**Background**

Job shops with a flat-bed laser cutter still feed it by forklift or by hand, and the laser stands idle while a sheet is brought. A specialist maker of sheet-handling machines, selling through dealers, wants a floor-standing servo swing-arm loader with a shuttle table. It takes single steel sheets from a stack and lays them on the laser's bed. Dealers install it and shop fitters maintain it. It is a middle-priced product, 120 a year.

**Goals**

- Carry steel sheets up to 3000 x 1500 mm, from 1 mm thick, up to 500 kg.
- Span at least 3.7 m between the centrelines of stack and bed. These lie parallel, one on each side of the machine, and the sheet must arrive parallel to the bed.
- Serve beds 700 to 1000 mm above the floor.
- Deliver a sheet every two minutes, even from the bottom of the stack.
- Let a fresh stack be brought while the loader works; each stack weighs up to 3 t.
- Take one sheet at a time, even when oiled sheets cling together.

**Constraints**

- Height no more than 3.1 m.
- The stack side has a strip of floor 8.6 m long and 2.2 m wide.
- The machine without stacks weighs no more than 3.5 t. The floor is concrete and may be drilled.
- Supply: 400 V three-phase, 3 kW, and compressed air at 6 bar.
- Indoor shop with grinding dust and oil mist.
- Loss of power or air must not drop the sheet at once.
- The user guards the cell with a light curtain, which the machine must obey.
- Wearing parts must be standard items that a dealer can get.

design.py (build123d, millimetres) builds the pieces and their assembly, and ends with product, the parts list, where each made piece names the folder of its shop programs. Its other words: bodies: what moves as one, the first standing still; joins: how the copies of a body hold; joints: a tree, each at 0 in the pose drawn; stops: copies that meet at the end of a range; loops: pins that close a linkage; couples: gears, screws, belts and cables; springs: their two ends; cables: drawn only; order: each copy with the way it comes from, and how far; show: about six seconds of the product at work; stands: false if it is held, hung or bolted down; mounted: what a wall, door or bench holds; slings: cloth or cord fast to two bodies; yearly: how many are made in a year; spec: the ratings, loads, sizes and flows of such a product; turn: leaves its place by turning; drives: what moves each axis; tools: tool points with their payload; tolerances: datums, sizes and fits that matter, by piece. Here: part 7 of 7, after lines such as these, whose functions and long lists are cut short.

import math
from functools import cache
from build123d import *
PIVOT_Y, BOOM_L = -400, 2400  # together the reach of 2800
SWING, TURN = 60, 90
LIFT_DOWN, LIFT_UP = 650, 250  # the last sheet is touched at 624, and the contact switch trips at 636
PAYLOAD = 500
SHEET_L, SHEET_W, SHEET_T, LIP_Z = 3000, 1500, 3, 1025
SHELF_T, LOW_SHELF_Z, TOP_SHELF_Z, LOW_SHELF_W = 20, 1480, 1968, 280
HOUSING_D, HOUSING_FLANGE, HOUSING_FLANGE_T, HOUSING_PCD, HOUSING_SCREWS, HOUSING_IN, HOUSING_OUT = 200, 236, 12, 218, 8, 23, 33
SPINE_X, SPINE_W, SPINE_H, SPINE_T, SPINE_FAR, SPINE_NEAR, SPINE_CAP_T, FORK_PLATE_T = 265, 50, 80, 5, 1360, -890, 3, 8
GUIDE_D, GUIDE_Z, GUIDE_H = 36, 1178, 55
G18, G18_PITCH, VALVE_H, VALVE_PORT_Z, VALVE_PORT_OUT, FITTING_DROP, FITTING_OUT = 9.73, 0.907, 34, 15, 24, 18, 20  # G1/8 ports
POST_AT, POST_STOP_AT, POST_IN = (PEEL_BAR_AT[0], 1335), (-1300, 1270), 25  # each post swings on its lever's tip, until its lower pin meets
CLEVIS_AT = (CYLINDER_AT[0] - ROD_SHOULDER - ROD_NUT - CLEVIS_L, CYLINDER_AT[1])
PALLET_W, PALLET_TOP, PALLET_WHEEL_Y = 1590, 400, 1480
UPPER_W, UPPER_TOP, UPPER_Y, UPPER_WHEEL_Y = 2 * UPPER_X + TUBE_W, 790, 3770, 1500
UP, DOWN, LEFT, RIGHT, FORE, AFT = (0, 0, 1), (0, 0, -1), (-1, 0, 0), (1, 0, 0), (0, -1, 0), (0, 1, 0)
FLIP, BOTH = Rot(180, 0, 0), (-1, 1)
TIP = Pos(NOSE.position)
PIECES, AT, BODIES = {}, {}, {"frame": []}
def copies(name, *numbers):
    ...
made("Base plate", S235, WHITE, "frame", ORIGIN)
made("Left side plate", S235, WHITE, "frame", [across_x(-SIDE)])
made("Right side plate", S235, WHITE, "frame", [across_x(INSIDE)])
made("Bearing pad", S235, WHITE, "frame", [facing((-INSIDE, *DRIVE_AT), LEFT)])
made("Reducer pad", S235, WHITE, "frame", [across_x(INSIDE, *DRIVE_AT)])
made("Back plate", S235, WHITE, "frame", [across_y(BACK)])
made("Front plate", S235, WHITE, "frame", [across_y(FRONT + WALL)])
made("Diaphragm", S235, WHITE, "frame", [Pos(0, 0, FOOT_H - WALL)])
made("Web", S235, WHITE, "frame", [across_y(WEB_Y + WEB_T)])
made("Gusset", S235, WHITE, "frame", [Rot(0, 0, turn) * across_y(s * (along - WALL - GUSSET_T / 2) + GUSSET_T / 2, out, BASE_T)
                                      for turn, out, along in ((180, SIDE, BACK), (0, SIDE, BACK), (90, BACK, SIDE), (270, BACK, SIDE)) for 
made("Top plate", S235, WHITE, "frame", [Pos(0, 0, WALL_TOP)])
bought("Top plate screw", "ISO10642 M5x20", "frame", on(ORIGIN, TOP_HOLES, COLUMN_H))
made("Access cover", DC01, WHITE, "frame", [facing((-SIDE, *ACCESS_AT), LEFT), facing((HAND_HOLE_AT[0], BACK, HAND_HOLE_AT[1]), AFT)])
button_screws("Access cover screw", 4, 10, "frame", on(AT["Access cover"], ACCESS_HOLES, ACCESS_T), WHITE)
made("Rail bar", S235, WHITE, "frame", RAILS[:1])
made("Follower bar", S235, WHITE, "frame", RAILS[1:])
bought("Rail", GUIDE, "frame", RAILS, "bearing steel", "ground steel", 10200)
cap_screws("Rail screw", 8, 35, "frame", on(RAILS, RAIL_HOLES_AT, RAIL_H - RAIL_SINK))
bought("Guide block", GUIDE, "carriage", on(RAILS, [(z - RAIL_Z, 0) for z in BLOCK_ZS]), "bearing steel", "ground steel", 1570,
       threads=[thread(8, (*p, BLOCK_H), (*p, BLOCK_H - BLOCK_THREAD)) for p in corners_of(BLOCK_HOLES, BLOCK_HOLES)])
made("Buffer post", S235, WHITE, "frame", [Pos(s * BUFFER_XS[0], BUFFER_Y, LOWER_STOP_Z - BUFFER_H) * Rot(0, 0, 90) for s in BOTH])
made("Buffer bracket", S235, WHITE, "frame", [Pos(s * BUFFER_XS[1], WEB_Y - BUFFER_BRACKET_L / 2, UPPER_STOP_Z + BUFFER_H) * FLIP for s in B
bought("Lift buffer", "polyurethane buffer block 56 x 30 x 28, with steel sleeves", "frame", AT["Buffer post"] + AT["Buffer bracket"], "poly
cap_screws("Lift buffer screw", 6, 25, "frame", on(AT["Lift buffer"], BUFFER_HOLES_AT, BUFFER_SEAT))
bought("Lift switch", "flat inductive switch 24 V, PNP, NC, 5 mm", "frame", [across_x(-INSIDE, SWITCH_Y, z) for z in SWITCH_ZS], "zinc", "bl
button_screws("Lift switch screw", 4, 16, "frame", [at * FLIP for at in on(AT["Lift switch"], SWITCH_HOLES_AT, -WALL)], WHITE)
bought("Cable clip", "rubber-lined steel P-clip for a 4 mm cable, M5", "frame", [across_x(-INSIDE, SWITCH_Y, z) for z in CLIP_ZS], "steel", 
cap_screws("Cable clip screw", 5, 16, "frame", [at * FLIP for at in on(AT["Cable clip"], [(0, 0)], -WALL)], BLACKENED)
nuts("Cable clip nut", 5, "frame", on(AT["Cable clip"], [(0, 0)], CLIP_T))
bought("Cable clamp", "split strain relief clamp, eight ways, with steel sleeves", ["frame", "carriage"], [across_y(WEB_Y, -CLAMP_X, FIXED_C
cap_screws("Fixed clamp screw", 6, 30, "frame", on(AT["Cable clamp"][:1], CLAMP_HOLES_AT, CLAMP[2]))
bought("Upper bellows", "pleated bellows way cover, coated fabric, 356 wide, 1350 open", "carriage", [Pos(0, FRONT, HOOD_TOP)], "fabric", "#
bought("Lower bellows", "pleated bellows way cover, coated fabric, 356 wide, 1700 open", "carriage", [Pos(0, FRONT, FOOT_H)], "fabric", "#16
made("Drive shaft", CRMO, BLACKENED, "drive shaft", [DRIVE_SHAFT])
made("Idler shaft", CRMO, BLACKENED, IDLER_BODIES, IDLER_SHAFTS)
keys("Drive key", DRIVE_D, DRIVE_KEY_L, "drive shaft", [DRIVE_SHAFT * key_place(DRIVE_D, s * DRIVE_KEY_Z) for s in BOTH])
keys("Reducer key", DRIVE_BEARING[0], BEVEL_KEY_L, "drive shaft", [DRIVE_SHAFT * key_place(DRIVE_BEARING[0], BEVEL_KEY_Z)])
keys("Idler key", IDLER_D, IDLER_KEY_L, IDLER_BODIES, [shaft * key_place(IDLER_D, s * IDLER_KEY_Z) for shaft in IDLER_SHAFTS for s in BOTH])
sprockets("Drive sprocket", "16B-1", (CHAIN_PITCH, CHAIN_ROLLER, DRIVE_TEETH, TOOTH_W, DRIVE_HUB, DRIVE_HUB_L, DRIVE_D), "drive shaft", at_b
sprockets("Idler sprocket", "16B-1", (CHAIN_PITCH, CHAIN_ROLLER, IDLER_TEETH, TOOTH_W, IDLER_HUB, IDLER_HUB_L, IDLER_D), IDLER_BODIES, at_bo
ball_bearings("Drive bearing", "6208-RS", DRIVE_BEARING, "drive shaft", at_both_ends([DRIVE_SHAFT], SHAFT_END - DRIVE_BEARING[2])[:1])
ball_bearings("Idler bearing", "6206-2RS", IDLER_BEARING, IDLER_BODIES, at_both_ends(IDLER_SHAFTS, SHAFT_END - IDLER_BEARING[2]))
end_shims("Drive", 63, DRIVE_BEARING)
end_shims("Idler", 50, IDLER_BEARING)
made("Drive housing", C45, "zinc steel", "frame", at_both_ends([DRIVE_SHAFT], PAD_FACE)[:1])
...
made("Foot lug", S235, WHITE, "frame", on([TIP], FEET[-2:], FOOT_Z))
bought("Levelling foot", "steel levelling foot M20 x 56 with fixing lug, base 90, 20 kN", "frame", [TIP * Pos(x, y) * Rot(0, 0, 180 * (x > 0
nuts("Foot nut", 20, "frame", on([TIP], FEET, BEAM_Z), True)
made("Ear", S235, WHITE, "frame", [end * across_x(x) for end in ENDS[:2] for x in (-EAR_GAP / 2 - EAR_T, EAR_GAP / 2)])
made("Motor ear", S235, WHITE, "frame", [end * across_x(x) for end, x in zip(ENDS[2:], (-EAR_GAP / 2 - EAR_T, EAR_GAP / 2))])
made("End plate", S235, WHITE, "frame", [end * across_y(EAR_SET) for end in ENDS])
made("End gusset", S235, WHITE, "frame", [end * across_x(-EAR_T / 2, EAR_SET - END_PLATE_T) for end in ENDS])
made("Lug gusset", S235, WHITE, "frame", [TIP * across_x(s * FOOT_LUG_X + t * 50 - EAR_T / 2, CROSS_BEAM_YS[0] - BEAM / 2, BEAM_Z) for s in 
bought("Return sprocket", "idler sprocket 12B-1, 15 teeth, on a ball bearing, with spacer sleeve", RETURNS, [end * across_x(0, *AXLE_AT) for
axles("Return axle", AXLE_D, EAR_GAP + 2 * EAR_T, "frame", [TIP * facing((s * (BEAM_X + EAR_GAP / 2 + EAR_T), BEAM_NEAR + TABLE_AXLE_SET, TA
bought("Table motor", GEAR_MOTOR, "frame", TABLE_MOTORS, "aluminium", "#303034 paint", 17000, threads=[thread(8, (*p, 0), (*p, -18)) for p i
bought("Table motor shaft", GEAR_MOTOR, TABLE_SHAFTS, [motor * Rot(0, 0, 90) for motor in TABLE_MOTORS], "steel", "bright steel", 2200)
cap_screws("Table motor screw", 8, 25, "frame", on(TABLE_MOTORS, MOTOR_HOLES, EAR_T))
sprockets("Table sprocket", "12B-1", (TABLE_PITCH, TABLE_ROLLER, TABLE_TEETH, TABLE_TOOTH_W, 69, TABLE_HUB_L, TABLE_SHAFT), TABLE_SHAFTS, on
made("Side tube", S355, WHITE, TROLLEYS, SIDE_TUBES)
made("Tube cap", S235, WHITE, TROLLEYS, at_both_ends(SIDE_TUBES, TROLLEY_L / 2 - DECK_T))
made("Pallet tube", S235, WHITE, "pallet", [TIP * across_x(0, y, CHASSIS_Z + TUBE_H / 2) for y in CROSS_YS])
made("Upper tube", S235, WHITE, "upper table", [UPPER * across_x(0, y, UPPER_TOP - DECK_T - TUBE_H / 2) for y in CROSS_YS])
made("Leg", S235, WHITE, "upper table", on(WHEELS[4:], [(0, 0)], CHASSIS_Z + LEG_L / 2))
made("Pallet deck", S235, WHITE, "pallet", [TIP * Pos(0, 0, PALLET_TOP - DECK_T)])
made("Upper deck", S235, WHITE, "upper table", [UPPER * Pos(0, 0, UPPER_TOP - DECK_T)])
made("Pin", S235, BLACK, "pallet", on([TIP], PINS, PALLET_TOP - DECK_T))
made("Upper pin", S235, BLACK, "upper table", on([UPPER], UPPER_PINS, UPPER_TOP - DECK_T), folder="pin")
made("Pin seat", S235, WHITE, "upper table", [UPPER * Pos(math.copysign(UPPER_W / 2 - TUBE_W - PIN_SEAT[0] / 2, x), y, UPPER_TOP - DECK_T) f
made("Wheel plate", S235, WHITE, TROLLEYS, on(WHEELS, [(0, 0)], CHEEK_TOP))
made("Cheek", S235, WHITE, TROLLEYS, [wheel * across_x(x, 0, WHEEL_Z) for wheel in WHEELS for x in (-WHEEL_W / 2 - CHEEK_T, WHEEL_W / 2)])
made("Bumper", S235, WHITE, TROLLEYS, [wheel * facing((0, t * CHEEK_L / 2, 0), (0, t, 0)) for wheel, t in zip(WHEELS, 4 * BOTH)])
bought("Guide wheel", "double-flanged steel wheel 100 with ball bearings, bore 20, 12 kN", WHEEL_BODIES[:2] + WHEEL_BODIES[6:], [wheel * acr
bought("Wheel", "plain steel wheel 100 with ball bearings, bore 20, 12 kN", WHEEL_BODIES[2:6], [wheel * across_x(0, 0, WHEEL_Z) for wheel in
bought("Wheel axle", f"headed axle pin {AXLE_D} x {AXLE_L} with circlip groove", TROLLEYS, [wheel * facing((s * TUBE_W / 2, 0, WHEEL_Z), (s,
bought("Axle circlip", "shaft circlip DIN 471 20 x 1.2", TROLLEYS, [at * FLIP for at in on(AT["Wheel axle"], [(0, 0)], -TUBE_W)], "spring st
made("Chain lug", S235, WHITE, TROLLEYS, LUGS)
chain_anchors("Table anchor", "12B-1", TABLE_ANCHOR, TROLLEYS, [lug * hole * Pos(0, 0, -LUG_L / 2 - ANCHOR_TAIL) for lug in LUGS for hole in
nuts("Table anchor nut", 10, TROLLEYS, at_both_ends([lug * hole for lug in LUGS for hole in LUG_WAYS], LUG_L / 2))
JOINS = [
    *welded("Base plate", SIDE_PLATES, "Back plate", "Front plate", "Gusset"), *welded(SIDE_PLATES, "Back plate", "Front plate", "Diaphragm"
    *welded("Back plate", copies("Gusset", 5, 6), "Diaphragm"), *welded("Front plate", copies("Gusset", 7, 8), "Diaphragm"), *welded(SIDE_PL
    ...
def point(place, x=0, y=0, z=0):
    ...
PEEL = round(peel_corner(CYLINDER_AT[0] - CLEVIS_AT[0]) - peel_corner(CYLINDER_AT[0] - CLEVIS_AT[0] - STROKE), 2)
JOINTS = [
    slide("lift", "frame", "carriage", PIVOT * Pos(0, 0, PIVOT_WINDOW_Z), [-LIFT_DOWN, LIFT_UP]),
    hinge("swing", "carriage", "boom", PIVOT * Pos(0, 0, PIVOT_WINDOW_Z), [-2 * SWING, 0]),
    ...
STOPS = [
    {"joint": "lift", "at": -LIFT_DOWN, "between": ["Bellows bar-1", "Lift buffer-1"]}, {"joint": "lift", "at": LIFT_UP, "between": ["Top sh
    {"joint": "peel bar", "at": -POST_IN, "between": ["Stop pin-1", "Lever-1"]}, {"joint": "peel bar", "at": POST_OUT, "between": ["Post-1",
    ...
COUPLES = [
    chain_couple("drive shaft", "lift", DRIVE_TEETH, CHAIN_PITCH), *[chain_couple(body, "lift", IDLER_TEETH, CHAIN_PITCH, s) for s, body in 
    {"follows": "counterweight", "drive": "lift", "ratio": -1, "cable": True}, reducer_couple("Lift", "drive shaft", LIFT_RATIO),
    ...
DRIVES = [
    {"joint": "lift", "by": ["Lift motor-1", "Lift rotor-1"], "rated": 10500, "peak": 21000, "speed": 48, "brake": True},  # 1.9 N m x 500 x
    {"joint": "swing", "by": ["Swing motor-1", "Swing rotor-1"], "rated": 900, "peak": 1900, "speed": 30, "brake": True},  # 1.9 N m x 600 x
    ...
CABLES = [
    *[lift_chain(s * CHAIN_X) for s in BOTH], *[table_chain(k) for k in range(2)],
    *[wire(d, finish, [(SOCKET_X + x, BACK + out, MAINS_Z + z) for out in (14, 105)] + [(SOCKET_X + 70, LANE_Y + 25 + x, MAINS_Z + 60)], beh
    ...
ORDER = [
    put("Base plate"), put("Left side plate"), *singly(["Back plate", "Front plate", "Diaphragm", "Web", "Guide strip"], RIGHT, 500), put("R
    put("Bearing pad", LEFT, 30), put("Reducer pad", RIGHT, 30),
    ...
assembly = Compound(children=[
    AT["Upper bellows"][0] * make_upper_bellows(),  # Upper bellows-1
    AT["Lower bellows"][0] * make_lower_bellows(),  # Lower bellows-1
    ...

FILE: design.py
product = {
    "name": "Servo swing-arm sheet loader", "yearly": 120, "pieces": PIECES, "bodies": BODIES, "joins": JOINS, "joints": JOINTS, "stops": STOPS, "couples": COUPLES,
    "loops": [*[{"between": [rod, lever], "at": point(TIP, s * SPINE_X, *CLEVIS_AT), "axis": list(RIGHT)} for s, rod, lever in zip(BOTH, RODS, LEVERS)],
              {"between": [LEVERS[1], "peel bar"], "at": point(TIP, SPINE_X, *POST_AT), "axis": list(RIGHT)}],
    "slings": [[f"{name} bellows-1", "frame", "carriage"] for name in ("Upper", "Lower")],
    "springs": [{"copy": f"Stem spring-{k}", "from": ["suction frame", point(TIP, *cup, GUIDE_Z)], "to": [stem, point(TIP, *cup, STEM_Z)]} for k, (stem, cup) in enumerate(zip(STEMS, CUPS), 1)],
    "cables": CABLES, "drives": DRIVES, "order": ORDER,
    "tolerances": {"together": [["Swing gear", "Pivot shaft"]],  # their dowel holes are reamed through both at assembly
                   "Pivot housing": {"features": [{"at": [0, 0, -SHELF_T / 2], "d": HOUSING_SPIGOT, "size": SPIGOT_BAND}]},
                   **{shelf: {"features": [{"at": [0, y, SHELF_T / 2], "d": HOUSING_D, "size": "H7"}]} for shelf, y in (("Top shelf", PIVOT_Y), ("Low shelf", 0))}},
    "tools": [{"on": "Frame plate-1", "at": point(TIP, 0, 0, LIP_Z), "payload_kg": PAYLOAD}],
    "show": [
        {"move": {"lift": PALLET_TOP + 2 * SHEET_T - LIP_Z}, "seconds": 1}, {"move": {"peel": PEEL, "peel bar": -20}, "seconds": 0.4}, {"move": {"peel": 0, "peel bar": 0}, "seconds": 0.3}, {"move": {"lift": LIFT_UP}, "seconds": 1.1},
        {"move": {"swing": -2 * SWING, "turn": 2 * SWING}, "seconds": 1.2}, {"move": {"lift": -200}, "seconds": 0.7}, {"move": {"lift": 0}, "seconds": 0.4},
        {"move": {"pallet": UPPER_Y, "upper table": -UPPER_Y}, "seconds": 0.8}, {"move": {"swing": 0, "turn": 0}, "seconds": 1}, {"move": {"pallet": 0, "upper table": 0}, "seconds": 0.6}],  # the trolleys run only while the arm stands still
    "stands": False, "mounted": ["Base plate-1", *copies("Levelling foot")],  # the column is anchored, and so is the table, by its feet's lugs
    "spec": {"grams": 2900000, "volts": 400, "watts": 3000,
             "flows": [{"of": "air", "bar": 0.6, "bore": 5, "in": point(AT["Cup"][0], z=8), "out": point(AT["Cup valve"][0], VALVE_PORT_OUT - 4, 0, VALVE_PORT_Z)},
                       {"of": "air", "bar": 0.6, "bore": 5, "in": point(AT["Hose tee"][0], FITTING_OUT - 4, 0, FITTING_DROP), "out": point(AT["Hose elbow"][-2], FITTING_OUT - 4, 0, FITTING_DROP)}]},
}
